**Kick-off memo: CNC nesting line for cabinet panels**

Small cabinet shops lose hours carrying boards, sorting cut parts and labelling them. We want to sell them a nesting line that takes whole boards from a pack, routes and drills them, and hands labelled parts to one operator. We plan 60 lines a year. Works cost should stay near €42,000, for a selling price of about €65,000.

**The work**
- Boards are melamine-faced particle board, 2830 x 1440 x 18 mm, 48 kg each.
- Packs of 25 boards come by forklift from one long side. Drivers set them down hard, so whatever carries the pack is rated for 3,000 kg.
- Cut right through, and drill from above on the 32 mm hole system, anywhere on the board.
- Rapid travel 60 m/min along the board. Tools weigh up to 3 kg with holder.
- Every part leaves with a printed label, at the 900 mm height of the shops' trolleys.
- The next board lies ready to cut within 40 s of the last cut.

**The place**
- 12.5 x 5 m of concrete floor, under ducts at 2.6 m. Total mass at most 5.5 t.
- 380 V three-phase, 26 kW; air at 6 bar; dust extraction. Any pump and the main electrical cabinet may stand apart, outside these limits.
- Fine wood dust settles on everything.

**Safety**
- EN 1570-1 for lifting, EN 619 for conveying and ISO 13855 for guarding distances.
- Fixed guards take a person's lean of 200 N, 1 m above the floor.

**Our means**
We have general fabrication, machining, finishing and assembly shops. Regional suppliers cast, mould, extrude, form, cut, grind and heat-treat, and the usual trade houses sell drives, guides, pneumatics, hydraulics and controls.

**Design reasoning**

## What the board and the forklift demand

A 25-board pack is 450 mm high and weighs 1.2 t, but its support must hold 3 t. One long side stays open for the forklift. The rest of the line has to fit 12.5 m, so feeding, cutting and unloading share as much travel and machinery as they can.

| Choice | Taken | Rejected, and why |
|---|---|---|
| Long axis | Gantry moves over a fixed table | A moving table needs another 2.83 m; the 10.99 m line would grow to 13.8 m |
| Board change | Gantry carries suction cups and a pusher | A separate shuttle repeats a 3.95 m axis with rails, rack and servo, against the cost aim |
| Pack | Scissor lift | A four-post hoist puts two posts where the forks enter |
| Labelling | Cantilevered bridge over the pack | A portal's second leg stands in the same place |
| Bed | Welded hollow section | Two cast beams with 20 mm walls add about 490 kg, half the mass margin, and need a 4.45 m pattern |

## One stroke empties and fills the table

The blade sits on the gantry's rear guard, with four 80 mm cups behind it. On one pass toward the outfeed, the blade sweeps the cut parts onto the belt while the cups draw in the next board. At full travel the blade is 29 mm past the tail drum's centre.

Dragging a board off the pack takes 0.4 x 48 x 9.81 = 190 N. At 0.6 bar the cups press with 4 x 5027 mm² x 0.06 = 1.2 kN, so friction of 0.4 holds 480 N.

A finger then rises 140 mm behind the board's final place and pushes it against three front pins. Two side cylinders press it against the left bar. The bars stand 1454 mm apart and the side stroke is 20 mm, so only this board width is squared.

Labelling happens on the pack while the router cuts the previous board.

## Moving 800 kg at 1 m/s

I estimate the gantry with its head at 800 kg. At 3 m/s² it needs 2.4 kN, plus 0.4 kN for two boards. Two 850 W servos with 10:1 reducers and 200 mm per pinion turn give 3.2 kN rated. They hold that to 850 / 5.4 = 157 rad/s, or 1,500 rpm, which is 30 m/min; above it they accelerate on short overload.

Peak servo force of 4.2 kN a side would put 4200 x 0.0318 = 134 N m into a 110 N m reducer, so the controller limits the drives to 110 N m, or 110 / 0.0318 = 3,460 N a side.

The same rail, servo, reducer and pinion serve the cross axis, which keeps the bought list short. The long axis's racks hang teeth down under the bed's ledges, where dust falls away.

The beam is a 250 x 300 x 8 tube on legs about 1735 mm apart. A 2 kN head sags it by FL³/48EI = 0.01 mm. The carriage plate is aluminium, 26 kg; in steel it would weigh 76 kg.

## Two slides on one head

Spindle and ten-drill block have separate slides, so either works with the other raised. Each has a ball screw of 10 mm lead and an 850 W servo: 2π x 5.4 / 0.01 x 0.9 = 3 kN, against about 0.4 kN of hanging weight. Spring brakes hold them without power. At the bottom of its stroke a 120 mm tool reaches 10 mm into the 20 mm spoilboard.

A disc with eight tool places turns inside the gantry's side enclosure. The carriage runs over to it at the end of its travel.

## Holding the board down

Six zones, each with its own valve, draw through a porous spoilboard. Two of the bed's cross members double as manifolds, which saves a separate duct for each row of zones. The table is two bonded 20 mm phenolic layers, screwed down through plugged holes.

## Three tonnes on a scissor

The worst case is fully down, with the arms at 4°. The rams there move 1 mm for 4.4 mm of lift, so 30 kN of load and about 5 kN of structure need 153 kN. Two 80 mm cylinders at 200 bar give 201 kN. Their lock valves hold the load when the pump stands still.

- **Outer arms:** 9 kN x 1040 mm over the bored 90 x 50 section gives 148 MPa.
- **Torque tube:** about 180 MPa in bending, with its ends taken as free to turn. Arms and tube are therefore S355.
- **Centre pins:** 18 kN acts 55 mm from the inner arm's face. On a 30 mm pin that is about 370 MPa, so the 42CrMo4 is bought hardened and tempered.
- **Base:** the ram feet and arm pins push it apart with 149 kN. A welded floor sheet ties them together.

The arms pass 30 mm apart, and the closed frames stay 51 mm apart, or 35 mm under the platform's contact edge, so fingers are not trapped there.

## Materials and processes at 60 a year

| Pieces | Material | Process | What it asks |
|---|---|---|---|
| Bed, outfeed and fence frames | S235 | Sawn tube, welded | Square cuts, few sections |
| Gantry legs | S235 | Cut plate, folded webs, welded | Bolted caps with dowels |
| Rail seats on bed and beam | S235 | Ground after welding | Raised pads and ledges |
| Most covers, hoods and trays | DC01 | Laser and bend | Folds instead of press tools |
| Carriage, slides, motor plates | Aluminium 6061 | Milled | Flat plates |
| Scissor arms | S355 | Flame-cut, bored | Plain outline |
| Scissor pins and roller studs | 42CrMo4, hardened and tempered | Turned, ground | Run-out grooves on the pins |
| Tool forks | Acetal | Milled | A rib that snaps into the holder |
| Table | Phenolic laminate | Routed | Flat panels |

Guides, screws, spindle, drill block, cylinders, belt and safety devices are bought.

## Lines to moving parts

Covered chains feed the gantry, carriage, both slides and the labeller. Valve islands travel on the gantry and head, so a single supply tube serves each group of cylinders there. The guided cylinders that hang have lock valves, which keep their loads up if the air fails. Each servo has one hybrid cable.

## Building and reaching it

The bed is welded, stress-relieved and ground before rails and racks go on. Table, gantry, head and guards follow. Lift, labeller and outfeed are built separately and aligned to the bed. Console and fence follow, and the router's chains and all cables come last.

Zone valves slide out sideways under the table. A gas spring holds the magazine hatch open, and a hinged prop holds the empty lift platform.

## Check against the brief

- **Space:** met; 10,990 x 4,330 x 2,320 mm, and with the larger light field below up to 5,000 mm wide.
- **Mass:** 4.5 t estimated; to be weighed.
- **Supply:** met by calculation. Motors total 19.6 kW; at 80% efficiency, with controls, about 25.3 kW. Spindle and drill block cut only in turn, which takes off 1.7 / 0.8 = 2.1 kW.
- **Pack:** met; 28 boards fit, and the stresses above hold at 3,000 kg: 180 MPa against at least 335 in S355, and 370 against 650 in the pins, whose 64 mm heads call for thick bar.
- **Rapid travel:** to be tested; 60 m/min takes 3,000 rpm, twice the servos' rated speed. Two end buffers take 300 J, but 800 kg at 1 m/s carries 400 J, so the controller lowers the speed near the ends. Safe ends in case the control fails are missed: the buffers must be changed for hydraulic ones of the same reach, as the blade can spare only 29 mm of travel. Over a 25 mm stroke, with the servos' full push, as their limit may fail with the control, each would have to take 400 / 2 + 4200 x 0.025 = 305 J. How they fit into the stops has to be worked out.
- **Tools of 3 kg:** the spindle's slide lifts them, with 0.03 kN of its 3 kN. The spindle's permitted tool mass isn't shown and must be had from its maker; the acetal forks are to be tested.
- **Routing and drilling anywhere:** met. Short of the limit switches, the spindle's centre passes the left edge by 6 mm and the others by more. Near the right edge only the row of six drills reaches, to within 10 mm; the spindle bores the rest.
- **Labels:** missed for parts lying wholly within about 100 mm of the sides or 180 mm of the rear edge. These are labelled by hand, with a desktop label printer that comes with the line and stands loose on the console's computer box. The miss stays open: the buyer has yet to say whether this will do; if not, both labeller axes need longer travel.
- **Change in 40 s:** about 23 s of motion, with the push slowed to the belt's 15 m/min. Vacuum build-up is to be tested.
- **Outlet height:** met; the belt is drawn at 895 mm, from which parts would have to be lifted slightly onto a 900 mm trolley. Bed, lift, labeller and outfeed are therefore all set 5 mm higher on their levelling feet than the model shows, and the long axis's chain tray is packed up as much. The feet keep at least 15 mm of thread in their plates, and the line is then 2,320 mm high.
- **EN 1570-1 and EN 619:** the finger gaps and a 4 mm nip gap are provided; full conformity is to be tested.
- **ISO 13855:** missed. The light field's outer edge is 967 mm from the gantry enclosure. At 270 mm height it needs 1200 - 0.4 x 270 = 1092 mm plus stopping travel. The floor leaves 670 mm to move it out; whether that is enough depends on the stopping time, which is to be tested. The field must grow outward by 1092 - 967 = 125 mm plus 1.6 m/s x stopping time, and the fence's front and rear runs must reach as far out, or a person can step in round their ends. A broken beam brakes the gantry before the safety relay's delayed contacts cut the drives' torque, or the gantry would coast; if stopping takes over (670 - 125) / 1600 = 0.34 s, it must brake harder.
- **Lean on the fence:** met at posts and soles; the sole sees 154 MPa of S235's 235. The mesh of 4 mm wire isn't shown to hold it and must be load-tested. Anchor pull-out depends on the floor.
- **Dust:** met in part. Extraction, covered chains and double rail wipers are drawn, but the cross axis's rack lies bare with its teeth up; it needs a cover or a brush ahead of the pinion.
- **Cost:** not costed; it must be summed against the €42,000 before release. The shared gantry stroke, repeated drives, tube frames and folded covers serve it.

At 2.5 kN tension the belt's return run would sag about 19 mm at the rear frame tie, but it passes only 7 mm above the legs. The upper ties therefore stand 6.5 mm higher than the legs, just under the belt, which slides over them as it does over its pans. At 51 N/m its 3.19 m weigh 163 N, so even a friction of 0.5 takes only 82 N of the drive's 2 kN. Wear on the belt's face is to be tested.

The model that follows doesn't have the larger light field, the longer fence runs, the hydraulic buffers and the cross rack's cover or brush yet; all must be made before release.

design.py (build123d, millimetres) builds the pieces and their assembly, and ends with product, the parts list, where each made piece names the folder of its shop programs. Its other words: bodies: what moves as one, the first standing still; joins: how the copies of a body hold; joints: a tree, each at 0 in the pose drawn; stops: copies that meet at the end of a range; loops: pins that close a linkage; couples: gears, screws, belts and cables; cables: drawn only; order: each copy with the way it comes from, and how far; show: about six seconds of the product at work; stands: false if it is held, hung or bolted down; mounted: what a wall, door or bench holds; carries: the load of its use; yearly: how many are made in a year; spec: the ratings, loads, sizes and flows of such a product; drives: what moves each axis; tools: tool points with their payload. Part 1 of 7:

FILE: design.py
"""CNC nesting router line: scissor lift with label bridge, moving-gantry router, belt outfeed, fence and console.

x runs across the line from its centre, y along it from the front fence, z up. The router's X axis runs along y.
"""
import math
from collections import defaultdict, namedtuple
from contextlib import contextmanager

from build123d import *


def pair(half, middle=0):
    return (middle - half, middle + half)


def row(count, pitch, middle=0):
    return tuple(middle + (k - (count - 1) / 2) * pitch for k in range(count))


def circle(across, count=4, first=45):
    turns = [math.radians(first + k * 360 / count) for k in range(count)]
    return [(across / 2 * math.cos(a), across / 2 * math.sin(a)) for a in turns]


# ---------------------------------------------------------------- materials and finishes
S235, S355, DC01, C45 = "mild steel S235", "structural steel S355", "steel DC01", "steel C45"
GALVANISED, ALLOY = "galvanised steel DX51D", "alloy steel 42CrMo4"
AL, PHENOLIC, POM, STAINLESS = "aluminium 6061-T6", "phenolic laminate", "acetal (POM)", "stainless steel 304"
LIGHT, MID, DARK, NAVY, YELLOW = "#d4d4d2 paint", "#8e8e8c paint", "#464644 paint", "#3a3e4c paint", "#ffb214 paint"
BLACK, ZINC, STEEL, ALU, OXIDE = "#202022 paint", "zinc steel", "steel", "aluminium", "blackened steel"
SLATE, PLASTIC, RED, RUBBER = "#585856 plastic", "black plastic", "#e02424 plastic", "black rubber"

# ---------------------------------------------------------------- standard sizes
PITCH = {3: 0.5, 4: 0.7, 5: 0.8, 6: 1, 8: 1.25, 10: 1.5, 12: 1.75, 20: 2.5}  # ISO 261, coarse
CLEARANCE = {3: 3.4, 4: 4.5, 5: 5.5, 6: 6.6, 8: 9, 10: 11, 12: 13.5}  # ISO 273, medium
CAP_HEAD = {3: (5.5, 2.5), 4: (7, 3), 5: (8.5, 4), 6: (10, 5), 8: (13, 6), 10: (16, 8), 12: (18, 10)}  # ISO 4762: head, key
BUTTON_HEAD = {3: (5.7, 2), 4: (7.6, 2.5), 5: (9.5, 3), 6: (10.5, 4), 8: (14, 5), 10: (17.5, 6)}  # ISO 7380: head, key
NUT = {4: (7, 3.2), 5: (8, 4.7), 6: (10, 5.2), 8: (13, 6.8), 10: (16, 8.4), 12: (18, 10.8), 20: (30, 18)}  # ISO 4032: flats, height
CLINCH_NUT = {4: (5.4, 7.9, 2), 5: (6.4, 8.7, 2), 6: (8.7, 11, 4)}  # shank, body, height; for sheet thinner than its screw
RIVET_NUT_D, RIVET_NUT_L, STUD_L = 7, 12, 14  # M5, for thin tube and for sheet that lies on the floor
SCREW_LENGTHS = {"Screw": {3: (8, 25), 4: (12, 20), 5: (12, 16, 45, 55), 6: (16, 20, 25), 8: (25, 65), 12: (35,)},
                 "Button screw": {4: (10, 16), 5: (10, 16), 6: (12,), 8: (16, 70), 10: (30,)}}  # what the works stocks
Rail = namedtuple("Rail", "wide high screw sink block_w block_l top across along")
RAIL_25 = Rail(23, 22, 6, 9, 48, 84, 40, 35, 35)  # HGR25 with HGH25CA
RAIL_20 = Rail(20, 17.5, 5, 8.5, 44, 78, 30, 32, 36)  # HGR20 with HGH20CA
RAIL_PITCH, RACK_PITCH = 60, 125
LIGHT_RAIL_PITCH = 2 * RAIL_PITCH  # the labeller's rails take a screw in every other hole; the plugged ones are not drawn
Servo = namedtuple("Servo", "flange long pilot spigot circle screw shaft reach")
SERVO_130 = Servo(130, 138, 110, 6, 145, 8, 22, 55)  # 850 W
SERVO_60 = Servo(60, 100, 50, 3, 70, 4, 14, 30)  # 400 W
BRAKE_L = 36
Reducer = namedtuple("Reducer", "body gears long pilot circle screw shaft reach key servo")
REDUCER_120 = Reducer(115, 70, 135, 80, 100, 8, 25, 75, 8, SERVO_130)
REDUCER_60 = Reducer(60, 44, 80, 40, 52, 5, 14, 40, 5, SERVO_60)
PINION_TURN, PINION_R = 200, 32  # module 2 helical, 30 teeth
SMALL_TURN, SMALL_R = 100, 16  # module 1.5 helical, 20 teeth
CYL_W, CYL_T, CYL_DEAD, CYL_NOSE, CYL_GUIDES, CYL_HOLES, CYL_PULL, CYL_PUSH = 93, 42, 38, 13, 32, 18.5, 225, 295  # guided cylinder, bore 25, at 6 bar
BUFFER_D, GROMMET_D, BUTTON_HOLE = 30, 16, 22.5  # IEC 60947-5-1 panel hole
FOOT_H, FOOT_PLATE_T = 85, 20
BOX_W, BOX_D, BOX_H, BOX_WALL, BOX_BOSS, BOX_TRUNKS = 160, 110, 60, 3, 12, (-28, 28, 0)
BOARD_W, BOARD_D, BOARD_T, BOARD_HOLE_X, BOARD_HOLE_Y = 110, 70, 1.6, 50, 30
HINGE_W, HINGE_LEAF, HINGE_T, HINGE_AXIS = 50, 24, 4, 6
SWITCH_HOLES, SWITCH_SINK, TAPPED_LUG, TAPPED_LUG_T = 12, 18, (-7, 25), 10

# ---------------------------------------------------------------- bed and table
BED_Y, BED_L, BED_HALF, BED_TOP = 3535, 4450, 770, 660
BEAM_W, BEAM_H, BED_WALL = 150, 250, 8
BED_INSIDE = 2 * (BED_HALF - BEAM_W)
LEG_L, CROSS_W, CROSS_H, CROSS_WALL = 200, 100, 200, 6
LEG_YS = row(3, (BED_L - LEG_L) / 2, BED_Y)
LEDGE_X, LEDGE_T, RACK_PAD_T, RACK_PAD_H = (630, 810), 20, 12, 18
LEDGE_TOP, RAIL_SEAT = BED_TOP + LEDGE_T, 0.5  # the seat is ground in
SKIRT_Z, SKIRT_T = (165, 600), 2
PASS_Z, SPOILBOARD_T = 900, 20  # sheets travel and are cut on top of the user's spoilboard, 22 MDF skimmed on both faces
TABLE_TOP, GRATE_TOP = PASS_Z - SPOILBOARD_T, PASS_Z - 3
TABLE_HALF, TABLE_FRONT, TABLE_SEAM, TABLE_REAR, LAYER_T = 720, 2080, 3220, 4950, 20
DECK_Z = TABLE_TOP - 2 * LAYER_T
REAR_DECK_L = (TABLE_REAR - TABLE_SEAM) / 2  # two panels, to suit the router's table
FIELD_XS, SEAM_W = (-TABLE_HALF, -150, 422, TABLE_HALF), 6
PORT_XS, PORT_YS, PORT_D = (-425, 78, 493), (2645, 3765), 50
VALVE_D, VALVE_H, TABLE_PLUG_D, PROBE_H = 60, DECK_Z - BED_TOP, 12, 55
TRUNK_X, OUTLET_Y, OUTLET_Z, OUTLET_D = -200, 3720, 330, 76
BEARER_W, BEARER_WALL, INNER_BEARER_X, OUTER_BEARER_X, BEARER_FRONT = 80, 6, 220, 690, 1928
BED_REAR = BED_Y + BED_L / 2
STOP_STROKE, SIDE_STOP_YS, SIDE_STOP_Z, PIN_XS, PIN_Y, PIN_Z = 40, (2230, 3230, 4230), DECK_Z - 5, row(3, 600), 2050, 645
PIN_ARM, SIDE_BAR_XS, SIDE_BAR_T = 60, {-1: -TABLE_HALF - 4, 1: TABLE_HALF + 10}, 4  # the left bar is the sheet's datum
SIDE_PUSHER_YS, SIDE_PUSH, COMPACT_W, COMPACT_H, COMPACT_L = (2600, 4310), 20, 44, 30, 40
SIDE_PUSHERS = ("front side pusher", "rear side pusher")
TUBE_WAY_D, TUBE_WAY_Y, TUBE_WAY_Z = 50, 4520, 723
REAR_PUSH, FINGER_Y, FINGER_L, FINGER_Z, FINGER_T, UPRIGHT_T, SPINE = 150, 5140, 110, 850, 12, 10, 80
TROUGH_Z, TROUGH_PORT, DUST_PORT_D, GRATE_T = 790, (300, 1990), 100, 3
ROLLER_YS, ROLLER_Z = row(3, 220, 5480), PASS_Z - 20
X_RANGE, X_RAIL_X, X_BLOCKS, X_MOTOR_Y = (-2350, 1600), 780, 340, 3910
RUN_OUT, SWITCH_LEAD = 20, 10  # rail beyond a block when the buffer is met, and how much sooner the limit switch acts
X_RAIL_L = X_RANGE[1] - X_RANGE[0] + X_BLOCKS + RAIL_25.block_l + 2 * RUN_OUT
END_BUFFER_D, END_BUFFER_L, X_BUFFER_Z, X_STRIKERS, STOP_T, DATUM_W, DATUM_T = 45, 50, 565, pair(150, X_MOTOR_Y), 30, 12, 3
X_SWITCH_X = RAIL_25.block_w / 2 + 12 - X_RAIL_X
REAR_FINGER = Plane((0, FINGER_Y, FINGER_Z), (-1, 0, 0), (0, 0, 1))
REAR_PUSHER = Plane((0, FINGER_Y + CYL_T / 2 + UPRIGHT_T + CYL_NOSE, BED_TOP + SPINE + CYL_T / 2), (1, 0, 0), (0, -1, 0))
X_RACK_L, RACK_W, RACK_H = 4030, 24, 22
X_TRAY_X, X_TRAY_Y, AIR_UNIT_Y, AIR_VALVES = -975, (920, 3870), 4350, row(8, 14, -30)
BED_BOX = Plane((-BED_HALF - SKIRT_T, 3950, 350), (0, 1, 0), (-1, 0, 0))  # the cabinet's cables plug in here

# ---------------------------------------------------------------- gantry
LEG_X, LEG_T, LEG_OUT, LEG_SIDE_T, SHOE_T, CAP_T = 825, 20, 915, 8, 25, 20
SHOE_Z = LEDGE_TOP - RAIL_SEAT + RAIL_25.top
X_MOTOR_Z = BED_TOP - RACK_H - PINION_R
MOTOR_PLATE_T, MOTOR_WINDOW, MOTOR_BOLTS = 12, 125, (80, 56)
GIRDER_X, GIRDER_FRONT, GIRDER_D, GIRDER_Z, GIRDER_H, GIRDER_WALL = (-955, 1195), 3340, 250, 1200, 300, 8
GIRDER_REAR, GIRDER_TOP, GIRDER_L = GIRDER_FRONT + GIRDER_D, GIRDER_Z + GIRDER_H, GIRDER_X[1] - GIRDER_X[0]
LEG_H = GIRDER_Z - 2 * CAP_T - SHOE_Z
# The leg leans forward from its shoe to the girder: (y from the girder's front, z from the shoe)
LEG_FRONT = [(0, LEG_H), (0, LEG_H - 60), (300, 0)]
LEG_BACK = [(460, 140), (GIRDER_D, LEG_H - 80), (GIRDER_D, LEG_H)]
CAP_X, CAP_BOLT_XS, CAP_BOLT_YS = (780, 955), (800, 936), (3400, 3550)
Y_RANGE, Y_RAIL_ZS, Y_BLOCK_XS, Y_PAD_T = (-1190, 540), (1250, 1450), (310, 580), 10
Y_RAIL_L = Y_RANGE[1] - Y_RANGE[0] + Y_BLOCK_XS[1] - Y_BLOCK_XS[0] + RAIL_25.block_l + 2 * RUN_OUT
Y_STRIKER, Y_STOP_H, TOOL_CHANGE = pair(30, sum(Y_BLOCK_XS) / 2), 45, 510
Y_SWITCH_Z = Y_RAIL_ZS[1] + RAIL_25.block_w / 2 + 12
Y_RAIL_X = (sum(Y_RANGE) + sum(Y_BLOCK_XS)) / 2
Y_RACK_L, Y_RACK_Z, Y_MOTOR_X = 1800, 1510, 225
Y_MOTOR_Z = Y_RACK_Z + RACK_H + PINION_R
GANTRY_BOX = Plane((-LEG_OUT, 3680, 860), (0, -1, 0), (-1, 0, 0))

# ---------------------------------------------------------------- head
CARRIAGE_X, CARRIAGE_Z, CARRIAGE_T = (-130, 610), (1120, 1665), 25
CARRIAGE_Y = GIRDER_REAR + Y_PAD_T + RAIL_25.top
CARRIAGE_FACE, CARRIAGE_H = CARRIAGE_Y + CARRIAGE_T, CARRIAGE_Z[1] - CARRIAGE_Z[0]
SPINDLE_X, DRILL_X, Z_RANGE = 450, 0, (-240, 10)
Z_RAILS, Z_RAIL_L, Z_RAIL_Z, Z_BLOCK_ZS, RISER_T = 95, 520, 1395, (1420, 1600), 35
SLIDE_Y, SLIDE_Z, SLIDE_H, SLIDE_T = CARRIAGE_FACE + RISER_T + RAIL_20.top, sum(Z_BLOCK_ZS) / 2, 280, 20
SCREW_D, SCREW_LEAD, SUPPORT_H = 25, 10, 34  # SFU2510 in BK20 and BF20
SCREW_Y, NUT_TOP, NUT_L, NUT_FLANGE, RING_H = CARRIAGE_FACE + SUPPORT_H, 1515, 85, 12, 15
THREAD_TOP, THREAD_END = NUT_TOP + Z_RANGE[1] + RING_H, NUT_TOP - NUT_L + Z_RANGE[0] - RING_H
BK_L, BF_L, BRIDGE_T, BRIDGE_Y = 35, 26, 20, (3630, 3764)
BRIDGE_TOP, COUPLING_Z, COUPLING_L = CARRIAGE_Z[1] + BRIDGE_T, THREAD_TOP + 54, 66
SPINDLE_W, NOSE_Z, NOSE_L = 140, 1250, 130
TOOL_L = 120  # at the end of its stroke the cutter is half-way through the spoilboard, and 5 past the tool probe's button
TOOL_Y = SLIDE_Y + 2 * SLIDE_T + SPINDLE_W / 2
ISO30 = [(31.75, 0), (17.8, 47.8)]  # 7:24 taper to DIN 69871
DRILLS = [(48 + 32 * k, 0) for k in range(4)] + [(176, 32 * k) for k in range(6)]  # system 32
HOOD_T, HOOD_PORT, DRILL_PORT, HOOD_STROKE = 12, (-75, 170), (85, 125), 100
QUILL_STROKE, QUILL_D, QUILL_GEAR_D, DRILL_HOOD_T = 50, 16, 26, 3
MANIFOLD_X, MANIFOLD_Y, MANIFOLD_Z, MANIFOLD_H = (-130, 305), (3640, 4000), 1895, 100
MANIFOLD_POSTS = [(-100, 3690), (-100, 3745), (273, 3690), (273, 3745)]
MAIN_PORT, MAIN_PORT_D, ELBOW_PORT, DUCT_D = (205, 3870), 180, (10, 3890), 125
RISER_AT, RISER_Z = (400, 4270), (1850, 2040)
HOSE_D, MAIN_HOSE_D, SPIGOT_L, SPINDLE_INLET, STAY_TUBE = 80, 150, 40, (212, 3912), 40
HEAD_TOP, HEAD_REAR, BAND_X, BAND_H = 1875, 4100, (205, 625), 90
SHELF_Z, SHELF_X, SHELF_D = 1560, (290, 600), 115
HEAD_BOX = Plane((505, 3574, SHELF_Z), (-1, 0, 0), (0, 0, 1))
MAGAZINE_R, MAGAZINE_Z, FORKS, FORK_T, DISC_T, HUB_H, MOUNT_T = 200, 1030, 8, 14, 12, 36, 10
MAGAZINE_X = SPINDLE_X + TOOL_CHANGE + MAGAZINE_R
DISC_TOP = MAGAZINE_Z - 9 - FORK_T
MOUNT_Z = DISC_TOP - DISC_T - HUB_H - MOUNT_T - 1

# ---------------------------------------------------------------- gantry guards
GUARD_Y, GUARD_Z, GUARD_TUBE, GUARD_WALL, GUARD_HALF, GUARD_SILL = (3280, 4540), (840, 1680), 60, 3, 815, 1190
GUARD_D, SILL_SCREW_XS, SLEEVE_D, GUARD_PANEL_T, GUARD_RECESS = GUARD_Y[1] - GUARD_Y[0], (-490, -190, 190, 490), 12, 1.5, 15
SHELL_X, SHELL_Z, SHELL_CORNER, SHELL_T, BUMPER_H, BUMPER_T = (800, 1430), 740, 130, 2, 115, 3
HATCH_Y, HATCH_Z, HATCH_GAP, HATCH_HINGES = (3590, 4265), (855, 1555), 3, 250
HATCH_AXIS, HATCH_SWING, HATCH_LEDGE = Vector(SHELL_X[1] + HINGE_AXIS, 3635, HATCH_Z[1] - HATCH_GAP / 2), 90, 12
STAY_FOOT, STAY_HEAD = (Vector(SHELL_X[1] - SHELL_T - TAPPED_LUG[1], HATCH_AXIS.Y, z) for z in (HATCH_Z[0] + HATCH_LEDGE + TAPPED_LUG[1], 1380))
STAY_L, STAY_EYE = STAY_HEAD.Z - STAY_FOOT.Z, 10
STAY_STROKE = (HATCH_AXIS + (STAY_HEAD - HATCH_AXIS).rotate(Axis.Y, -HATCH_SWING) - STAY_FOOT).length - STAY_L
LAMP_X, LAMP_Z, LAMP_W, ENCLOSURE_STOP = 915, (850, 1595), 28, (1065, 1020)
ARM_T, PUSHER_X, PUSHER_Z, PUSHER_STROKE, PUSHER_TUBE, CUP_XS = 12, 520, 1220, 150, 100, row(4, 300)
PUSHER_Y = GUARD_Y[1] - GUARD_TUBE - 10 - CYL_T / 2
LOADER_Y = GUARD_Y[1] + 10 + CYL_T / 2
PUSHER_ARM, PUSHER_REACH, PUSHER_PORT_XS = 50, 240, pair(350)  # the blade ends its stroke past the tail drum
GANTRY_VALVES = Plane((-300, GUARD_Y[1] - GUARD_RECESS - GUARD_PANEL_T / 2, 1330), (1, 0, 0), (0, -1, 0))
Y_TRAY_X, Y_TRAY_Y, Y_TRAY_Z = (-910, -50), 3415, 1605
SHEET_T = 18
SHEET_TOP = PASS_Z + 2 + SHEET_T  # on the lift, just above the rollers
OVERTRAVEL = 5  # cups and label pad meet the sheet so far before their stroke ends

# ---------------------------------------------------------------- scissor lift
LIFT_HALF, LIFT_BASE_Y, LIFT_BASE_Z, PLATFORM_Y, LIFT_FLOOR_T = 750, (6245, 8600), 70, (6235, 8535), 3
CHANNEL_H, CHANNEL_W, CHANNEL_T, BOLSTER, BOLSTER_YS = 100, 50, 10, 80, (6330, 6790, 7385, 7980, 8440)
SHEET_Y, LIFT_SENSOR_Z, LIFT_FOOT_X, LIFT_FOOT_YS = (6080, 8910), 295, 675, (6620, 8430)
PLATFORM_TOP = SHEET_TOP - SHEET_T - BOLSTER
TRACK_ROLLER_D, TRACK_ROLLER_W, TRACK_ROLLER_X = 79.4, 29, 705
SCISSOR_L, SCISSOR_H, SCISSOR_T, INNER_ARM_X, OUTER_ARM_X, PIVOT_Y = 2080, 90, 50, 560, 640, 8430  # 30 between the arms, to EN 1570-1
PIVOT_Z = (LIFT_BASE_Z + CHANNEL_H / 2, PLATFORM_TOP - CHANNEL_H / 2)
SCISSOR_ANGLE = math.asin((PIVOT_Z[1] - PIVOT_Z[0]) / SCISSOR_L)
PIVOT_D, BUSH_D, LUG_T, LUG_REACH, FLAG_R = 30, 36, 15, 55, 24
PIN_FIT, STUD_FIT, ROLLER_FIT = PIVOT_D - 0.05, BUSH_D + 0.05, PIVOT_D + 0.02  # ground
RELIEF = namedtuple("Relief", "radius deep wide flat")(0.8, 0.3, 2.5, 1.4)  # DIN 509 E 0.8 x 0.3, the grinding wheel's run-out
TORQUE_TUBE_AT, RAM_EYE, RAM_X, RAM_STROKE, HOSE_Y = 1190, (1350, 75), 130, 200, 6405
RAM_FOOT = Vector(0, LIFT_BASE_Y[0] + CHANNEL_W + LUG_REACH, LIFT_BASE_Z + CHANNEL_H / 2)
INNER_ARMS = Plane((0, PIVOT_Y, PIVOT_Z[0]), (-1, 0, 0), (0, math.sin(SCISSOR_ANGLE), math.cos(SCISSOR_ANGLE)))
OUTER_ARMS = Plane((0, PIVOT_Y, PIVOT_Z[1]), (-1, 0, 0), (0, -math.sin(SCISSOR_ANGLE), math.cos(SCISSOR_ANGLE)))
RAM_HEAD = INNER_ARMS.from_local_coords((0, *RAM_EYE))
RAM_L = (RAM_HEAD - RAM_FOOT).length
TRIP_X, TRIP_W, TRIP_H, EYE_GAP = LIFT_HALF - 16, 24, 16, 30  # fully down, the frames stay over 50 apart, to EN 1570-1
PROP_AT, PROP_TUBE, PROP_L, PROP_LEAN = Vector(-300, BOLSTER_YS[-1], LIFT_BASE_Z + LUG_REACH), 50, 680, 2
PROP_DIP = math.asin((LUG_REACH - PROP_TUBE / 2) / PROP_L)

# ---------------------------------------------------------------- labeller
WAY_X, WAY_Y, WAY_TOP, WAY_TUBE, WAY_PLATE_T, WAY_RAILS = -1000, (5750, 9010), 830, 150, 10, 55
WAY_POST_YS, OUTRIGGER_X, BACK_POST_X, BACK_T, BACKSTOP_TOP = (5900, 7400, 8970), 325, 475, 80, 975
LABEL_X_RANGE, LABEL_BLOCK_YS = (-2130, 560), (7960, 8200)
LABEL_X_RAIL_L = LABEL_X_RANGE[1] - LABEL_X_RANGE[0] + LABEL_BLOCK_YS[1] - LABEL_BLOCK_YS[0] + RAIL_20.block_l
SMALL_RACK_W, SMALL_RACK_H, LONG_RACK_L, SHORT_RACK_L, SADDLE_T = 15.5, 17, 2750, 1375, 12
SADDLE_Z, SADDLE_CLAMPS = WAY_TOP + WAY_PLATE_T + RAIL_20.top, [(0, -120), (0, 75)]
BOOM_X, BOOM_Y, BOOM_Z, BOOM_H, BOOM_WALL = (WAY_X - WAY_TUBE / 2, 750), 8075, 1000, 200, 5
BOOM_FACE = BOOM_Y - WAY_TUBE / 2 - 2
LABEL_X, LABEL_Y_RANGE, LABEL_BLOCKS, LABEL_W = -255, (-405, 875), 48, 180
LABEL_Y_RAIL_L = LABEL_Y_RANGE[1] - LABEL_Y_RANGE[0] + 2 * LABEL_BLOCKS + RAIL_20.block_l
LABEL_Z = BOOM_Z + BOOM_H + WAY_PLATE_T + RAIL_20.top
LABEL_D, LABEL_COVER_H, HANGER_Y, HANGER_T = (-90, 130), 285, 95, 12
PAD_X, PAD_STROKE, PAD_T, SWIVEL_H = LABEL_X + 20, 100, 15, 47
PAD_L, PAD_Z, PRINTER_X, PRINTER_Z = 84, SHEET_TOP - OVERTRAVEL + PAD_STROKE, LABEL_X - 109, LABEL_Z - 145
ALIGN_FROM, PROBE_Z = 384, BOOM_Z + BOOM_H - 23
PROBE_XS, ALIGNER_X, GUIDE_Y = (-225, -95, 60), -880, (6420, SHEET_Y[1])
ALIGNER_CUP, ALIGNER_Z, ALIGNER_T = (215, -36), BOOM_Z + 50 - CYL_NOSE, 6
CABINET_X, CABINET_Y, CABINET_H, CABINET_DESK = (-1790, -1200), (7110, 7670), 1135, 1000
CABINET_DUCT_Y, CABINET_VALVES = CABINET_Y[1] - 60, Plane((-1500, CABINET_Y[1] - 5, 880), (1, 0, 0), (0, -1, 0))
CABINET_BOX = Plane((-1330, CABINET_Y[1] - 5, 760), (-1, 0, 0), (0, -1, 0))

# ---------------------------------------------------------------- outfeed
OUT_HALF, OUT_Y, OUT_Z, OUT_T, OUT_LIP = 790, (-1428, 1945), (755, 900), 3, 45
OUT_INSIDE = OUT_HALF - OUT_T
BELT_TOP, BELT_T, BELT_W, DRUM_D, DRUM_L, DRUM_YS, DRUM_SHAFT = PASS_Z - 5, 3, 1450, 102, 1476, (-1360, 1828), 25
DRUM_TUBE, DRUM_WALL, CROWN, TAKE_UP, JACK_LUG_T, NIP_GAP = 89, 6, 2, (-15, 38), 12, 4
PAN_RIB_YS, PAN_RIB_H, PAN_T = row(4, 460), 60, 2.5
DRUM_Z, PLUG_L, BEARING_BOLTS = BELT_TOP - BELT_T - DRUM_D / 2, 40, 49.5  # PCJTY25
PAN_YS, PAN_L, PAN_SCREW_Z = (-500, 940), 1436, 829
OUT_LEG_YS, OUT_TUBE, OUT_LEG_TOP, OUT_SCREW_ZS = (-1000, 1060), 60, 780, (270, 479, 657)
OUT_TIE_ZS = (FOOT_H + OUT_TUBE / 2, DRUM_Z - DRUM_D / 2 - BELT_T - 0.5 - OUT_TUBE / 2)  # the belt's return run slides over the upper ties
PROW_TOP, PROW_ANGLE, PROW_L = (-1488, 790), math.radians(15.5), 680
PROW = Plane((0, *PROW_TOP), (1, 0, 0), (0, -math.cos(PROW_ANGLE), -math.sin(PROW_ANGLE)))
PANEL_Y, PANEL_Z = (-1040, 1300), (225, 785)
DRIVE_COVER_W, WORM_OFFSET = 175, 63
EYE_X, EYE_Y = 26 - OUT_HALF, -1320
OUT_HOOD_Y, OUT_HOOD_W, OUT_HOOD_Z, OUT_PORT_XS = 575, 120, (935, 975), row(3, 460)

# ---------------------------------------------------------------- fence, light curtains, console
FENCE_X, FENCE_L, FENCE_H, POST, POST_WALL, POST_H = (-1850, 2100), 9100, 1900, 40, 3, 1755
BAND_DEPTH, BAND_W, BAND_T, MESH_PITCH, WIRE, MESH_Z = 180, 20, 3, 95, 4, 100
BAND_Z = FENCE_H - BAND_DEPTH
SIDE_BAY, REAR_POST_XS = (FENCE_L - POST) / 8, row(3, 1025, sum(FENCE_X) / 2)
GATE_XS, GATE_Z, DOOR_X, DOOR_Z = (-1015, 985), 1035, (FENCE_X[0] + POST + 4, -1126), (100, 1615)
SHOE_W, SHOE_H, TAPPED_WALL = 130, 54, 4
SOLE_T, STRIP_T, STRIP_SCREW_ZS, TAB_SCREW_ZS = 8, 3, (240, 1385), (-130, -50)
CURTAIN_X, CURTAIN_YS, CURTAIN_Z, CURTAIN_LEGS = (1310, 2430), (145, 5770, 9000), 240, 470
COLUMN_AT, COLUMN_H = (2245, 9280), 925
DESK_X, DESK_Y, DESK_T, PC_X, PC_H, PC_FRONT = (1288, 1808), (-750, -120), 6, (1440, 1700), 450, -715
POLE_D, POLE_L, POLE_LEAN = 76, 1560, math.radians(14)
POLE = Plane((1400, -705, DESK_T), (1, 0, 0), (0, math.sin(POLE_LEAN), math.cos(POLE_LEAN)))
TRAY_AT, TRAY_W, TRAY_D, SCREEN_AT, SCREEN_W, SCREEN_H = 905, 565, 200, 1425, 560, 385
TRAY_T, POLE_PAD_T, POLE_WAYS = 4, 8, (500, SCREEN_AT - 135)
KEYS = [(x, z) for x in row(4, 57, 165) for z in (45, 110)]

# ---------------------------------------------------------------- energy chains and cables
Chain = namedtuple("Chain", "pitch wide bend")  # bend: hinges to a half turn
X_CHAIN, Y_CHAIN, Z_CHAIN = Chain(125, 120, 5), Chain(90, 120, 6), Chain(96, 90, 8)
LINK_H, LINK_WALL, LINK_PIN, LINK_FOOT, FOOT_T, LINK_SWING = 44, 8, 12, 24, 5, 38
X_RISE, Y_RISE, Z_RISE = (size.pitch / math.tan(math.pi / 2 / size.bend) for size in (X_CHAIN, Y_CHAIN, Z_CHAIN))
X_CHAIN_AT, Y_CHAIN_AT = Vector(X_TRAY_X, 3310, 3 + LINK_FOOT), Vector(-80, Y_TRAY_Y, Y_TRAY_Z + LINK_FOOT)
SPINDLE_CHAIN_AT, DRILL_CHAIN_AT = Vector(562, BRIDGE_Y[0] + LINK_FOOT, 1722), Vector(-187, 4575, 1812)
BRIDGE_CHAIN, LABEL_CHAIN = Z_CHAIN._replace(bend=5), Z_CHAIN._replace(bend=7)  # the labeller takes the same links
BRIDGE_RISE, LABEL_RISE = (size.pitch / math.tan(math.pi / 2 / size.bend) for size in (BRIDGE_CHAIN, LABEL_CHAIN))
BRIDGE_SEAT, LABEL_SEAT = Vector(WAY_X - 135, BOOM_Y - 113, BOOM_Z - 22), Vector(LABEL_X, BOOM_Y + 300, LABEL_Z + LABEL_COVER_H - 90)  # under the moving ends
BRIDGE_CHAIN_AT = BRIDGE_SEAT + (0, -8.5 * BRIDGE_CHAIN.pitch, LINK_FOOT - BRIDGE_RISE)
LABEL_CHAIN_AT = LABEL_SEAT + (1.5 * LABEL_CHAIN.pitch, 0, LINK_FOOT - LABEL_RISE)
# Lines to the label bridge, as (diameter, lane): two servo cables, two signal cables, and the tube bundles of carriage and aligner
BRIDGE_LINES = ((9, -30), (9, -19), (6, -8), (10, 8), (6, 19), (10, 30))
CABLE_ENTRY, HOSE_ENTRY, FAN_AT, VENT_AT = (70, 540), (230, 40), (190, 330), (-195, 620)  # on the cabinet's side and back
PLUG_Y, LANES = 3760, [(u, v) for u in (-36, -22, 22, 36, -8, 8) for v in (8, -8)]
DUST_HOSE, SERVO_CABLE, SIGNAL_CABLE, AIR_TUBE, EARTH_WIRE = "#c4c4c2 plastic", "#77777a rubber", "#a4a4a6 rubber", "#b4bcc8 plastic", "#9ab52a rubber"


# ================================================================ features
CUT, KEEP = Mode.SUBTRACT, Mode.INTERSECT
UP, DOWN, RIGHT, LEFT, REAR, FRONT = (0, 0, 1), (0, 0, -1), (1, 0, 0), (-1, 0, 0), (0, 1, 0), (0, -1, 0)
HAND = {1: "Right", -1: "Left"}


def ends(span):
    """A span is (from, to), or one size about the origin."""
    return tuple(sorted(span)) if isinstance(span, tuple) else pair(span / 2)


def across(axis, span):
    """The sketch plane half-way along a span. Its coordinates are (y, z), (x, z) or (x, y)."""
    middle = sum(ends(span)) / 2
    return {"X": Plane.YZ.offset(middle), "Y": Plane.XZ.offset(-middle), "Z": Plane.XY.offset(middle)}[axis]


@contextmanager
def extruded(axis, span, mode=Mode.ADD):
    """A sketch square to the axis, extruded over the span."""
    length = ends(span)[1] - ends(span)[0]
    with BuildSketch(across(axis, span).offset(-length / 2), mode=Mode.PRIVATE) as outline:
        yield outline
    extrude(outline.sketch, amount=length, dir=across(axis, span).z_dir, mode=mode)


def contour(points):
    """A closed outline in the open sketch; a third number rounds that corner."""
    with BuildLine(mode=Mode.PRIVATE) as line:
        corners = []
        for before, here, after in zip(points[-1:] + points[:-1], points, points[1:] + points[:1]):
            at = Vector(here[:2])
            back, ahead = (Vector(before[:2]) - at).normalized(), (Vector(after[:2]) - at).normalized()
            radius, half = (here[2:] or (0,))[0], math.radians(back.get_angle(ahead)) / 2
            corners.append((at + back * radius / math.tan(half), at + ahead * radius / math.tan(half)))
            if radius:
                ThreePointArc(corners[-1][0], at + (back + ahead).normalized() * (radius / math.sin(half) - radius), corners[-1][1])
        for (_, start), (end, _) in zip(corners, corners[1:] + corners[:1]):
            if (end - start).length > 1e-6:
                Line(start, end)
    make_face(line.edges())


def prism(axis, points, span, mode=Mode.ADD):
    with extruded(axis, span, mode):
        contour(list(points))


def pad(axis, first, second, span, radius=0, at=((0, 0),), mode=Mode.ADD):
    (u0, u1), (v0, v1) = ends(first), ends(second)
    with extruded(axis, span, mode), Locations(*[(u + (u0 + u1) / 2, v + (v0 + v1) / 2) for u, v in at]):
        RectangleRounded(u1 - u0, v1 - v0, radius) if radius else Rectangle(u1 - u0, v1 - v0)


def block(x, y, z, mode=Mode.ADD):
    pad("Z", x, y, z, mode=mode)


def rod(axis, d, span, at=((0, 0),), mode=Mode.ADD):
    with extruded(axis, span, mode), Locations(*at):
        Circle(d / 2)


def bore(axis, d, span, at=((0, 0),)):
    rod(axis, d, span, at, CUT)


def slot(axis, long, wide, span, at=((0, 0),), angle=0, mode=CUT):
    with extruded(axis, span, mode), Locations(*at):
        SlotOverall(long, wide, rotation=angle)


def hexagon(axis, flats, span, mode=Mode.ADD):
    with extruded(axis, span, mode):
        RegularPolygon(flats / 2, 6, major_radius=False)


def pipe(axis, d, wall, span):
    with extruded(axis, span):
        Circle(d / 2)
        Circle(d / 2 - wall, mode=CUT)


def box_tube(axis, wide, high, wall, span):
    """Hollow section to EN 10219."""
    with extruded(axis, span):
        RectangleRounded(wide, high, 2 * wall)
        RectangleRounded(wide - 2 * wall, high - 2 * wall, wall, mode=CUT)


def turned(profile, mode=Mode.ADD):
    """Revolves (diameter, z) points about Z."""
    with BuildSketch(Plane.XZ, mode=Mode.PRIVATE) as half:
        contour([(d / 2, *rest) for d, *rest in profile])
    revolve(half.sketch, Axis.Z, mode=mode)


def folded(axis, points, t, span):
    """Sheet bent along the points. The metal lies to their left; inside radius t, or 1.5 t from 3 mm."""
    inner, path = t * (1 if t < 3 else 1.5), [Vector(p) for p in points]
    sides = [Vector(0, 0, 1).cross((b - a).normalized()) for a, b in zip(path, path[1:])]
    near, far = [], []
    for at, a, b in zip(path, sides[:1] + sides, sides + sides[-1:]):
        other, turn = at + (a + b) * (t / (1 + a.dot(b))), a.cross(b).Z
        radii = (0, 0) if abs(turn) < 1e-9 else (inner + t, inner) if turn > 0 else (inner, inner + t)
        near.append((at.X, at.Y, radii[0]))
        far.append((other.X, other.Y, radii[1]))
    prism(axis, near + far[::-1], span)


def hole_series(name):
    """Drills, counterbores and taps the holes that the piece's screwed joints call for."""
    for (d, depth), places in HOLES[name].items():
        with Locations(*[Plane(origin=at, z_dir=way) for at, way in places.values()]):
            Cylinder(d / 2, depth, align=(Align.CENTER, Align.CENTER, Align.MAX), mode=CUT)


# ---------------------------------------------------------------- outlines of bought units
def rail_section(size, play=0):
    w, h = size.wide / 2 + play, size.high + play
    half = [(w, 0), (w, 0.3 * h + play), (w - 3, 0.45 * h + play), (w - 3, 0.6 * h - play), (w, 0.75 * h - 2 * play), (w, h)]
    return half + [(-y, z) for y, z in half[::-1]]


def profile_rail(size, length):
    prism("X", rail_section(size), length)


def runner_block(size, wiper=12):
    block(size.block_l - 2 * wiper, size.block_w, (5, size.top))
    block(size.block_l, size.block_w - 2, (5, size.top - 2))
    prism("X", rail_section(size, 0.04), size.block_l, CUT)


def servo_case(size, brake=0):
    half, flat, back = size.flange / 2, size.flange * 0.18, size.long + brake
    quarter = [(half, -flat), (half, flat), (flat, half), (-flat, half)]
    pad("Z", size.flange, size.flange, (-1.5 * size.screw, 0), size.screw)
    prism("Z", quarter + [(-x, -y) for x, y in quarter], (22 - back, 0))
    rod("Z", size.flange * 0.7, (-back, 0))  # encoder cap
    rod("Z", size.pilot - 0.04, (0, size.spigot))
    rod("Y", size.flange / 5, (0, half + 12), [(0, 40 - back)])  # power socket
    rod("Y", 14, (0, half + 12), [(0, 11 - back)])  # encoder socket
    bore("Z", size.flange / 2 + 1, (30 - size.long, -15))
    bore("Z", size.shaft + 0.06, (10 - back, size.spigot))


def servo_rotor(size, brake=0):
    rod("Z", size.shaft, (12 - size.long - brake, size.reach))
    rod("Z", size.flange / 2, (30.1 - size.long, -15.1))


def reducer_case(size):
    rod("Z", size.body, (-size.gears, 0))
    pad("Z", size.servo.flange, size.servo.flange, (-size.long, -size.gears), size.screw)
    rod("Z", size.pilot - 0.04, (0, 3))
    bore("Z", size.servo.pilot, (-size.long, 1 + size.servo.spigot - size.long))
    bore("Z", 2 * size.servo.shaft + 0.06, (-size.long, -size.gears))
    bore("Y", 10, (0, size.body), [(0.7 * size.servo.shaft, size.servo.reach / 2 - size.long)])  # the key's way to the clamp
    bore("Z", size.pilot, (-size.gears, -12))
    bore("Z", size.shaft + 0.06, (-12, 3))


def reducer_input(size):
    rod("Z", 2 * size.servo.shaft, (2 + size.servo.spigot - size.long, 5 - size.gears))
    rod("Z", size.pilot - 6, (0.1 - size.gears, 12 - size.gears))
    bore("Z", size.servo.shaft, (-size.long, 1 + size.servo.reach - size.long))
    block((0, size.servo.shaft), 1, (-size.long, 0.8 * size.servo.reach - size.long), CUT)


def reducer_output(size):
    rod("Z", size.pilot - 1, (12.2 - size.gears, -12.1))
    turned([(0, -13), (size.shaft - 0.02, -13), (size.shaft - 0.02, size.reach - 1), (size.shaft - 2, size.reach), (0, size.reach)])
    block((0, size.shaft / 2 + 0.4 * size.key), size.key - 0.02, (6, size.reach - 3))  # key to DIN 6885


def keyed_bore(d, key, span):
    bore("Z", d, span)
    block((0, d / 2 + 0.4 * key + 0.2), key, span, CUT)


def guided_body(stroke):
    block(CYL_W, CYL_T, (-CYL_DEAD - stroke, 0))
    bore("Z", 25, (-26 - stroke, -14))
    bore("Z", 12.06, (-14, 0))
    bore("Z", 16.06, (-CYL_DEAD - stroke, 0), [(x, 0) for x in pair(CYL_GUIDES)])


def guided_rod(stroke):
    block(CYL_W - 2, 30, (3, CYL_NOSE))
    rod("Z", 24.9, (-26 - stroke, -14 - stroke))
    rod("Z", 12, (-20 - stroke, 3))
    rod("Z", 16, (-CYL_DEAD - stroke, 3), [(x, 0) for x in pair(CYL_GUIDES)])


def duct_bend(d, radius, angle, wall=1):
    """Rises from the origin and turns toward +Y."""
    with BuildSketch(mode=Mode.PRIVATE) as ring:
        Circle(d / 2)
        Circle(d / 2 - wall, mode=CUT)
    revolve(ring.sketch, Axis((0, radius, 0), LEFT), angle)


def operator(head):
    """Push button for a 22.5 hole: bezel and head above the panel, threaded neck and contacts below."""
    turned([(0, -38), (20, -38), (20, -16), (22, -16), (22, 0), (29, 0), (29, 5), *head])


# ================================================================ standard parts
def make_screw(d, length):  # ISO 4762
    head, key = CAP_HEAD[d]
    with BuildPart() as piece:
        turned([(0, -length), (d, -length), (d, 0), (head, 0), (head, d), (0, d)])
        hexagon("Z", key, (0.45 * d, d), CUT)
    return piece.part


def make_button_screw(d, length):  # ISO 7380
    head, key = BUTTON_HEAD[d]
    with BuildPart() as piece:
        turned([(0, -length), (d, -length), (d, 0), (head, 0), (0.9 * head, 0.22 * d), (0.85 * d, 0.55 * d), (0, 0.55 * d)])
        hexagon("Z", key, (0.2 * d, d), CUT)
    return piece.part


def make_set_screw(d, length):  # ISO 4026
    with BuildPart() as piece:
        rod("Z", d, (-length, 0))
        hexagon("Z", d / 2, (-d / 2, 0), CUT)
    return piece.part


def make_nut(d):  # ISO 4032
    flats, high = NUT[d]
    with BuildPart() as piece:
        hexagon("Z", flats, (0, high))
        bore("Z", d, (0, high))
    return piece.part


def make_clinch_nut(d):
    shank, body, high = CLINCH_NUT[d]
    with BuildPart() as piece:
        turned([(d, -0.9), (shank, -0.9), (shank, 0), (body, 0), (body, high), (d, high)])
    return piece.part


def make_stud(d, length):  # self-clinching, flush
    with BuildPart() as piece:
        turned([(0, 0), (d, 0), (d, length - 0.6), (d - 1.2, length), (0, length)])
    return piece.part


def make_dowel(d, length):  # ISO 2338
    with BuildPart() as piece:
        rod("Z", d, (0, length))
        chamfer(piece.edges().filter_by(GeomType.CIRCLE), 0.1 * d)
    return piece.part


# ================================================================ bought units used in several places
def make_servo_case():
    with BuildPart() as piece:
        servo_case(SERVO_130)
        hole_series("Servo case")
    return piece.part


def make_servo_rotor():
    with BuildPart() as piece:
        servo_rotor(SERVO_130)
    return piece.part


def make_reducer_case():
    with BuildPart() as piece:
        reducer_case(REDUCER_120)
        hole_series("Reducer case")
    return piece.part


def make_reducer_input():
    with BuildPart() as piece:
        reducer_input(REDUCER_120)
        hole_series("Reducer input")
    return piece.part


def make_reducer_output():
    with BuildPart() as piece:
        reducer_output(REDUCER_120)
    return piece.part


def make_pinion(face=28, long=50):
    with BuildPart() as piece:
        turned([(0, -long), (45, -long), (45, -face), (2 * PINION_R - 1, -face), (2 * PINION_R - 1, 0), (0, 0)])
        keyed_bore(REDUCER_120.shaft, REDUCER_120.key, (-long, 0))
        hole_series("Pinion")
    return piece.part


def make_small_servo_case():
    with BuildPart() as piece:
        servo_case(SERVO_60)
        hole_series("Small servo case")
    return piece.part


def make_small_servo_rotor():
    with BuildPart() as piece:
        servo_rotor(SERVO_60)
    return piece.part


def make_small_reducer_case():
    with BuildPart() as piece:
        reducer_case(REDUCER_60)
        hole_series("Small reducer case")
    return piece.part


def make_small_reducer_input():
    with BuildPart() as piece:
        reducer_input(REDUCER_60)
        hole_series("Small reducer input")
    return piece.part


def make_small_reducer_output():
    with BuildPart() as piece:
        reducer_output(REDUCER_60)
    return piece.part


def make_small_pinion(face=15, long=26):
    with BuildPart() as piece:
        turned([(0, -long), (28, -long), (28, -face), (2 * SMALL_R - 1, -face), (2 * SMALL_R - 1, 0), (0, 0)])
        keyed_bore(REDUCER_60.shaft, REDUCER_60.key, (-long, 0))
        hole_series("Small pinion")
    return piece.part


def make_cylinder_40_body():
    with BuildPart() as piece:
        guided_body(40)
        hole_series("Cylinder 40 body")
    return piece.part


def make_cylinder_40_rod():
    with BuildPart() as piece:
        guided_rod(40)
        hole_series("Cylinder 40 rod")
    return piece.part


def make_cylinder_100_body():
    with BuildPart() as piece:
        guided_body(100)
        hole_series("Cylinder 100 body")
    return piece.part


def make_cylinder_100_rod():
    with BuildPart() as piece:
        guided_rod(100)
        hole_series("Cylinder 100 rod")
    return piece.part


def make_cylinder_150_body():
    with BuildPart() as piece:
        guided_body(150)
        hole_series("Cylinder 150 body")
    return piece.part


def make_cylinder_150_rod():
    with BuildPart() as piece:
        guided_rod(150)
        hole_series("Cylinder 150 rod")
    return piece.part


def make_buffer(high=28):
    with BuildPart() as piece:
        rod("Z", BUFFER_D, (0, high))
        hole_series("Buffer")
    return piece.part


def make_rivet_nut():  # drawn without the bulge that setting forms
    with BuildPart() as piece:
        pipe("Z", RIVET_NUT_D, 1, (-RIVET_NUT_L, 0))
        bore("Z", 5.6, (-4, 0))
    return piece.part


def make_grommet(d=GROMMET_D):
    with BuildPart() as piece:
        turned([(12, -6), (d - 1, -6), (d + 1.4, -3), (d, -3), (d, 0), (d + 4, 0), (d + 3, 2), (12, 2)])
    return piece.part


def make_levelling_foot():
    with BuildPart() as piece:
        turned([(0, 0), (70, 0), (70, 8), (40, 18), (20, 18), (20, FOOT_H), (0, FOOT_H)])
        hexagon("Z", 24, (18, 25))
        bore("Z", 9, (0, 18), [(x, 0) for x in pair(27)])  # for floor anchors
    return piece.part


def make_tapped_lug():  # takes an end of the gas spring
    with BuildPart() as piece:
        block(TAPPED_LUG, 20, (-TAPPED_LUG_T, 0))
        hole_series("Tapped lug")
    return piece.part


def make_terminal_box():
    with BuildPart() as piece:
        pad("Z", BOX_W, BOX_D, (0, BOX_H), 6)
        pad("Z", BOX_W - 2 * BOX_WALL, BOX_D - 2 * BOX_WALL, (BOX_WALL, BOX_H), 3, mode=CUT)
        rod("Z", 12, (0, BOX_H), [(x, y) for x in pair(BOX_W / 2 - 7) for y in pair(BOX_D / 2 - 7)])
        rod("Z", 8, (0, BOX_BOSS), [(x, y) for x in pair(BOARD_HOLE_X) for y in pair(BOARD_HOLE_Y)])
        rod("Y", 24, (BOX_D / 2, BOX_D / 2 + 12), [(x, BOX_H / 2) for x in row(4, 32)])
        rod("X", 24, (-BOX_W / 2 - 12, -BOX_W / 2), [(y, BOX_H / 2) for y in BOX_TRUNKS])
        bore("Y", 6, (0, BOX_D), [(x, BOX_H / 2) for x in row(4, 32)])
        bore("X", 6, (-BOX_W, 0), [(y, BOX_H / 2) for y in BOX_TRUNKS])
        hole_series("Terminal box")
    return piece.part


def make_terminal_lid():
    with BuildPart() as piece:
        pad("Z", BOX_W, BOX_D, (0, 2), 6)
        hole_series("Terminal lid")
    return piece.part


def make_sensor_board():  # fused 24 V distribution for four sensors, with status lamps
    with BuildPart() as piece:
        pad("Z", BOARD_W, BOARD_D, (0, BOARD_T))
        hole_series("Sensor board")
    return piece.part


def make_stop_button():
    with BuildPart() as piece:
        operator([(24, 5), (24, 14), (50, 14), (50, 22), (36, 28), (0, 30)])
    return piece.part


def make_push_button():
    with BuildPart() as piece:
        operator([(22, 5), (22, 9), (0, 9)])
    return piece.part


def make_lift_button():
    with BuildPart() as piece:
        operator([(22, 5), (22, 9), (0, 9)])
    return piece.part


def make_button_nut():
    with BuildPart() as piece:
        pipe("Z", 29, 3.5, (-6, 0))
    return piece.part


def make_optical_sensor():
    with BuildPart() as piece:
        block(36, 18, (0, 18))
        hole_series("Optical sensor")
    return piece.part


def make_limit_switch():
    with BuildPart() as piece:
        block(36, 18, (0, 18))
        hole_series("Limit switch")
    return piece.part


def make_hinge_leaf():
    with BuildPart() as piece:
        block(HINGE_W, (0, HINGE_LEAF), (0, HINGE_T))
        rod("X", 11, HINGE_W, [(0, HINGE_AXIS)])
        block(20.4, 15, (0, 12), CUT)
        rod("X", 5, HINGE_W, [(0, HINGE_AXIS)])
        hole_series("Hinge leaf")
    return piece.part


def make_hinge_flap():
    with BuildPart() as piece:
        block(HINGE_W, (-HINGE_LEAF, -6), (0, HINGE_T))
        block(20, (-7, 0), (0, HINGE_T))
        rod("X", 11, 20, [(0, HINGE_AXIS)])
        bore("X", 5.1, 20, [(0, HINGE_AXIS)])
        hole_series("Hinge flap")
    return piece.part


# ================================================================ bed
def make_bed_beam():
    with BuildPart() as piece:
        box_tube("Y", BEAM_W, BEAM_H, BED_WALL, BED_L)
        hole_series("Bed beam")
    return piece.part


def make_bed_leg():
    with BuildPart() as piece:
        box_tube("Z", BEAM_W, LEG_L, BED_WALL, (0, BED_TOP - BEAM_H - FOOT_H))
        hole_series("Bed leg")
    return piece.part


def make_foot_plate():  # under the bed and the labeller
    with BuildPart() as piece:
        pad("Z", BEAM_W, LEG_L - 12, (-FOOT_PLATE_T, 0), 12)
        hole_series("Foot plate")
    return piece.part


def make_bed_tie():  # one of them lies along the bed and carries the rear pusher
    with BuildPart() as piece:
        box_tube("X", SPINE, SPINE, 5, BED_INSIDE)
        hole_series("Bed tie")
    return piece.part


def make_cross_member():  # one of them carries the front stops' cylinders
    with BuildPart() as piece:
        box_tube("X", CROSS_W, CROSS_H, CROSS_WALL, BED_INSIDE)
        hole_series("Cross member")
    return piece.part


def make_vacuum_member():  # a cross member that is also the manifold of three zones
    with BuildPart() as piece:
        box_tube("X", CROSS_W, CROSS_H, CROSS_WALL, BED_INSIDE)
        bore("Z", PORT_D, (0, CROSS_H), [(x, 0) for x in PORT_XS])
        bore("Z", 70, (-CROSS_H, 0), [(TRUNK_X, 0)])
        hole_series("Vacuum member")
    return piece.part

def make_vacuum_trunk(span=PORT_YS[1] - PORT_YS[0]):
    with BuildPart() as piece:
        box_tube("Y", CROSS_W, CROSS_H, 3, (-CROSS_W, span + CROSS_W))
        bore("Z", 70, (0, CROSS_H), [(0, 0), (0, span)])
        bore("X", 70, (-CROSS_W, 0), [(OUTLET_Y - PORT_YS[0], OUTLET_Z - BED_TOP + 1.5 * CROSS_H)])
    return piece.part


def make_trunk_cap():
    with BuildPart() as piece:
        pad("Y", CROSS_W - 3, CROSS_H - 3, 3, 5)
    return piece.part


def make_vacuum_outlet():  # takes the pump's 76 hose
    with BuildPart() as piece:
        pipe("X", OUTLET_D, 3, (-570, 0))
    return piece.part


def make_ledge(wide=LEDGE_X[1] - LEDGE_X[0]):  # the welded bed is straightened and stress-relieved; both rail seats are then ground and tapped in one set-up
    with BuildPart() as piece:
        block(wide, BED_L, (0, LEDGE_T))
        block((X_RAIL_X - RAIL_25.wide / 2 - sum(LEDGE_X) / 2, wide / 2), BED_L, (LEDGE_T - RAIL_SEAT, LEDGE_T), CUT)
        hole_series("Ledge")
    return piece.part


def make_rack_pad():  # ends above the pinion's teeth
    with BuildPart() as piece:
        block(RACK_PAD_T, X_RACK_L, (-RACK_PAD_H, 0))
        hole_series("Rack pad")
    return piece.part


def make_x_stop():  # takes the gantry's buffer
    with BuildPart() as piece:
        block((0, 95), STOP_T, 60)
        hole_series("X stop")
    return piece.part


def make_end_buffer():
    with BuildPart() as piece:
        turned([(0, -20), (10, -20), (10, 0), (END_BUFFER_D, 0), (END_BUFFER_D, END_BUFFER_L, 4), (0, END_BUFFER_L)])
    return piece.part


def make_inner_bearer():
    with BuildPart() as piece:
        box_tube("Y", BEARER_W, DECK_Z - BED_TOP, BEARER_WALL, (0, TABLE_REAR - TABLE_FRONT))
        hole_series("Inner bearer")
    return piece.part


def make_outer_bearer():  # drilled alike for both sides
    with BuildPart() as piece:
        box_tube("Y", BEARER_W, DECK_Z - LEDGE_TOP, BEARER_WALL, (0, BED_REAR - BEARER_FRONT))
        bore("X", TUBE_WAY_D, BEARER_W, [(TUBE_WAY_Y - BEARER_FRONT, TUBE_WAY_Z - (LEDGE_TOP + DECK_Z) / 2)])  # for the side stops' air tubes
        hole_series("Outer bearer")
    return piece.part


def make_dust_trough(wide=TABLE_FRONT - BEARER_FRONT - 2, high=GRATE_TOP - 2 * GRATE_T - TROUGH_Z):
    with BuildPart() as piece:
        folded("X", [(0, high), (0, 0), (wide, 0), (wide, high)], 2, 2 * OUTER_BEARER_X - BEARER_W)
        block(2 * OUTER_BEARER_X, 10, (high - 6, high), CUT)  # clears the grate's bend
        bore("Z", 22, 6, [(x, PIN_Y - BEARER_FRONT) for x in PIN_XS])
        bore("Z", DUST_PORT_D - 4, 6, [(TROUGH_PORT[0], TROUGH_PORT[1] - BEARER_FRONT)])
        hole_series("Dust trough")
    return piece.part


def make_dust_port():  # takes a 100 hose
    with BuildPart() as piece:
        pipe("Z", DUST_PORT_D, 2, (0, 50))
    return piece.part


def make_dust_grate(wide=TABLE_FRONT - BEARER_FRONT + 1):
    with BuildPart() as piece:
        folded("X", [(wide, 0), (0, 0), (0, -40)], GRATE_T, 2 * TABLE_HALF + 40)
        pad("Z", 14, (30, wide - 16), 10, 4, [(x, 0) for x in row(51, 28) if min(abs(x - pin) for pin in PIN_XS) > 27], CUT)
        bore("Z", 22, 10, [(x, PIN_Y - BEARER_FRONT + GRATE_T) for x in PIN_XS])
        hole_series("Dust grate")
    return piece.part


def skirt_shape(long=BED_L / 2 - 1):
    low, notch = SKIRT_Z[0] - SKIRT_Z[1], [(60, 0), (60, -75), (0, -75)]  # round the gantry's stop
    prism("X", [(0, low - 100), (LEG_L, low - 100), (LEG_L, low), (long - 90, low), (long - 90, low - 60), (long, low - 60), (long, 0), *notch], SKIRT_T)


def make_bed_skirt():
    with BuildPart() as piece:
        skirt_shape()
        hole_series("Bed skirt")
    return piece.part


def make_connector_skirt():
    with BuildPart() as piece:
        skirt_shape()
        bore("X", OUTLET_D + 4, SKIRT_T, [(BED_REAR - OUTLET_Y, OUTLET_Z - SKIRT_Z[1])])
        hole_series("Connector skirt")
    return piece.part


def make_bed_end_panel():
    with BuildPart() as piece:
        pad("Y", 2 * BED_HALF, (SKIRT_Z[0] - SKIRT_Z[1], 0), SKIRT_T, 3)
        hole_series("Bed end panel")
    return piece.part


def deck_shape(long, ports_at=None):
    block(2 * TABLE_HALF, (0, long), (0, LAYER_T))
    if ports_at:
        bore("Z", PORT_D, (0, LAYER_T), [(x, ports_at) for x in PORT_XS])


def make_front_deck():
    with BuildPart() as piece:
        deck_shape(TABLE_SEAM - TABLE_FRONT, PORT_YS[0] - TABLE_FRONT)
        hole_series("Front deck")
    return piece.part


def make_middle_deck():
    with BuildPart() as piece:
        deck_shape(REAR_DECK_L, PORT_YS[1] - TABLE_SEAM)
        hole_series("Middle deck")
    return piece.part


def make_rear_deck():
    with BuildPart() as piece:
        deck_shape(REAR_DECK_L)
        hole_series("Rear deck")
    return piece.part


def field_shape(column, rear):
    """One vacuum zone, with its port at the origin. The user's porous spoilboard, grooved underneath, spreads the vacuum"""
    x, y, gap = PORT_XS[column], PORT_YS[rear], SEAM_W / 2
    wide = (FIELD_XS[column] + gap * (column > 0) - x, FIELD_XS[column + 1] - gap * (column < 2) - x)
    block(wide, (TABLE_SEAM + gap - y, TABLE_REAR - y) if rear else (TABLE_FRONT - y, TABLE_SEAM - gap - y), (0, LAYER_T))
    bore("Z", PORT_D, (0, LAYER_T))


def make_front_left_field():
    with BuildPart() as piece:
        field_shape(0, False)
        hole_series("Front left field")
    return piece.part


def make_front_middle_field():
    with BuildPart() as piece:
        field_shape(1, False)
        hole_series("Front middle field")
    return piece.part


def make_front_right_field():
    with BuildPart() as piece:
        field_shape(2, False)
        hole_series("Front right field")
    return piece.part


def make_rear_left_field():
    with BuildPart() as piece:
        field_shape(0, True)
        hole_series("Rear left field")
    return piece.part


def make_rear_middle_field():
    with BuildPart() as piece:
        field_shape(1, True)
        hole_series("Rear middle field")
    return piece.part


def make_rear_right_field():
    with BuildPart() as piece:
        field_shape(2, True)
        hole_series("Rear right field")
    return piece.part


def make_table_plug():  # seals the way to a table screw
    with BuildPart() as piece:
        turned([(0, -10), (TABLE_PLUG_D - 1, -10), (TABLE_PLUG_D + 0.3, -8), (TABLE_PLUG_D + 0.3, 0), (0, 0)])
    return piece.part


def make_zone_valve():  # unscrewed, it slides out sideways under the table
    with BuildPart() as piece:
        pad("Z", 110, 76, (0, 10), 8)
        turned([(0, 0), (VALVE_D, 0), (VALVE_D, 50), (76, 60), (76, VALVE_H - 5), (72, VALVE_H - 5), (72, VALVE_H), (0, VALVE_H)])  # its foam seal is squeezed from 7 to 5
        block(46, (0, 95), (75, 125))
        bore("Z", PORT_D, (0, VALVE_H))
        hole_series("Zone valve")
    return piece.part


def make_x_rail():
    with BuildPart() as piece:
        profile_rail(RAIL_25, X_RAIL_L)
        hole_series("X rail")
    return piece.part


def make_block_25():
    with BuildPart() as piece:
        runner_block(RAIL_25)
        hole_series("Block 25")
    return piece.part


def make_x_rack():
    with BuildPart() as piece:
        block(RACK_W, X_RACK_L, (-RACK_H, 0))
        hole_series("X rack")
    return piece.part


def make_side_stop_bar(wide=45, high=32, t=SIDE_BAR_T):  # rises beside the sheet; two cylinders on the right bar press the sheet against the left one
    with BuildPart() as piece:
        prism("Y", [(0, 0), (wide, 0), (wide, t), (t, t), (t, high), (0, high)], SIDE_STOP_YS[2] - SIDE_STOP_YS[0] + 280)
        bore("X", 14, (0, t), [(y - SIDE_STOP_YS[1], t + COMPACT_H / 2) for y in SIDE_PUSHER_YS])
        hole_series("Side stop bar")
    return piece.part
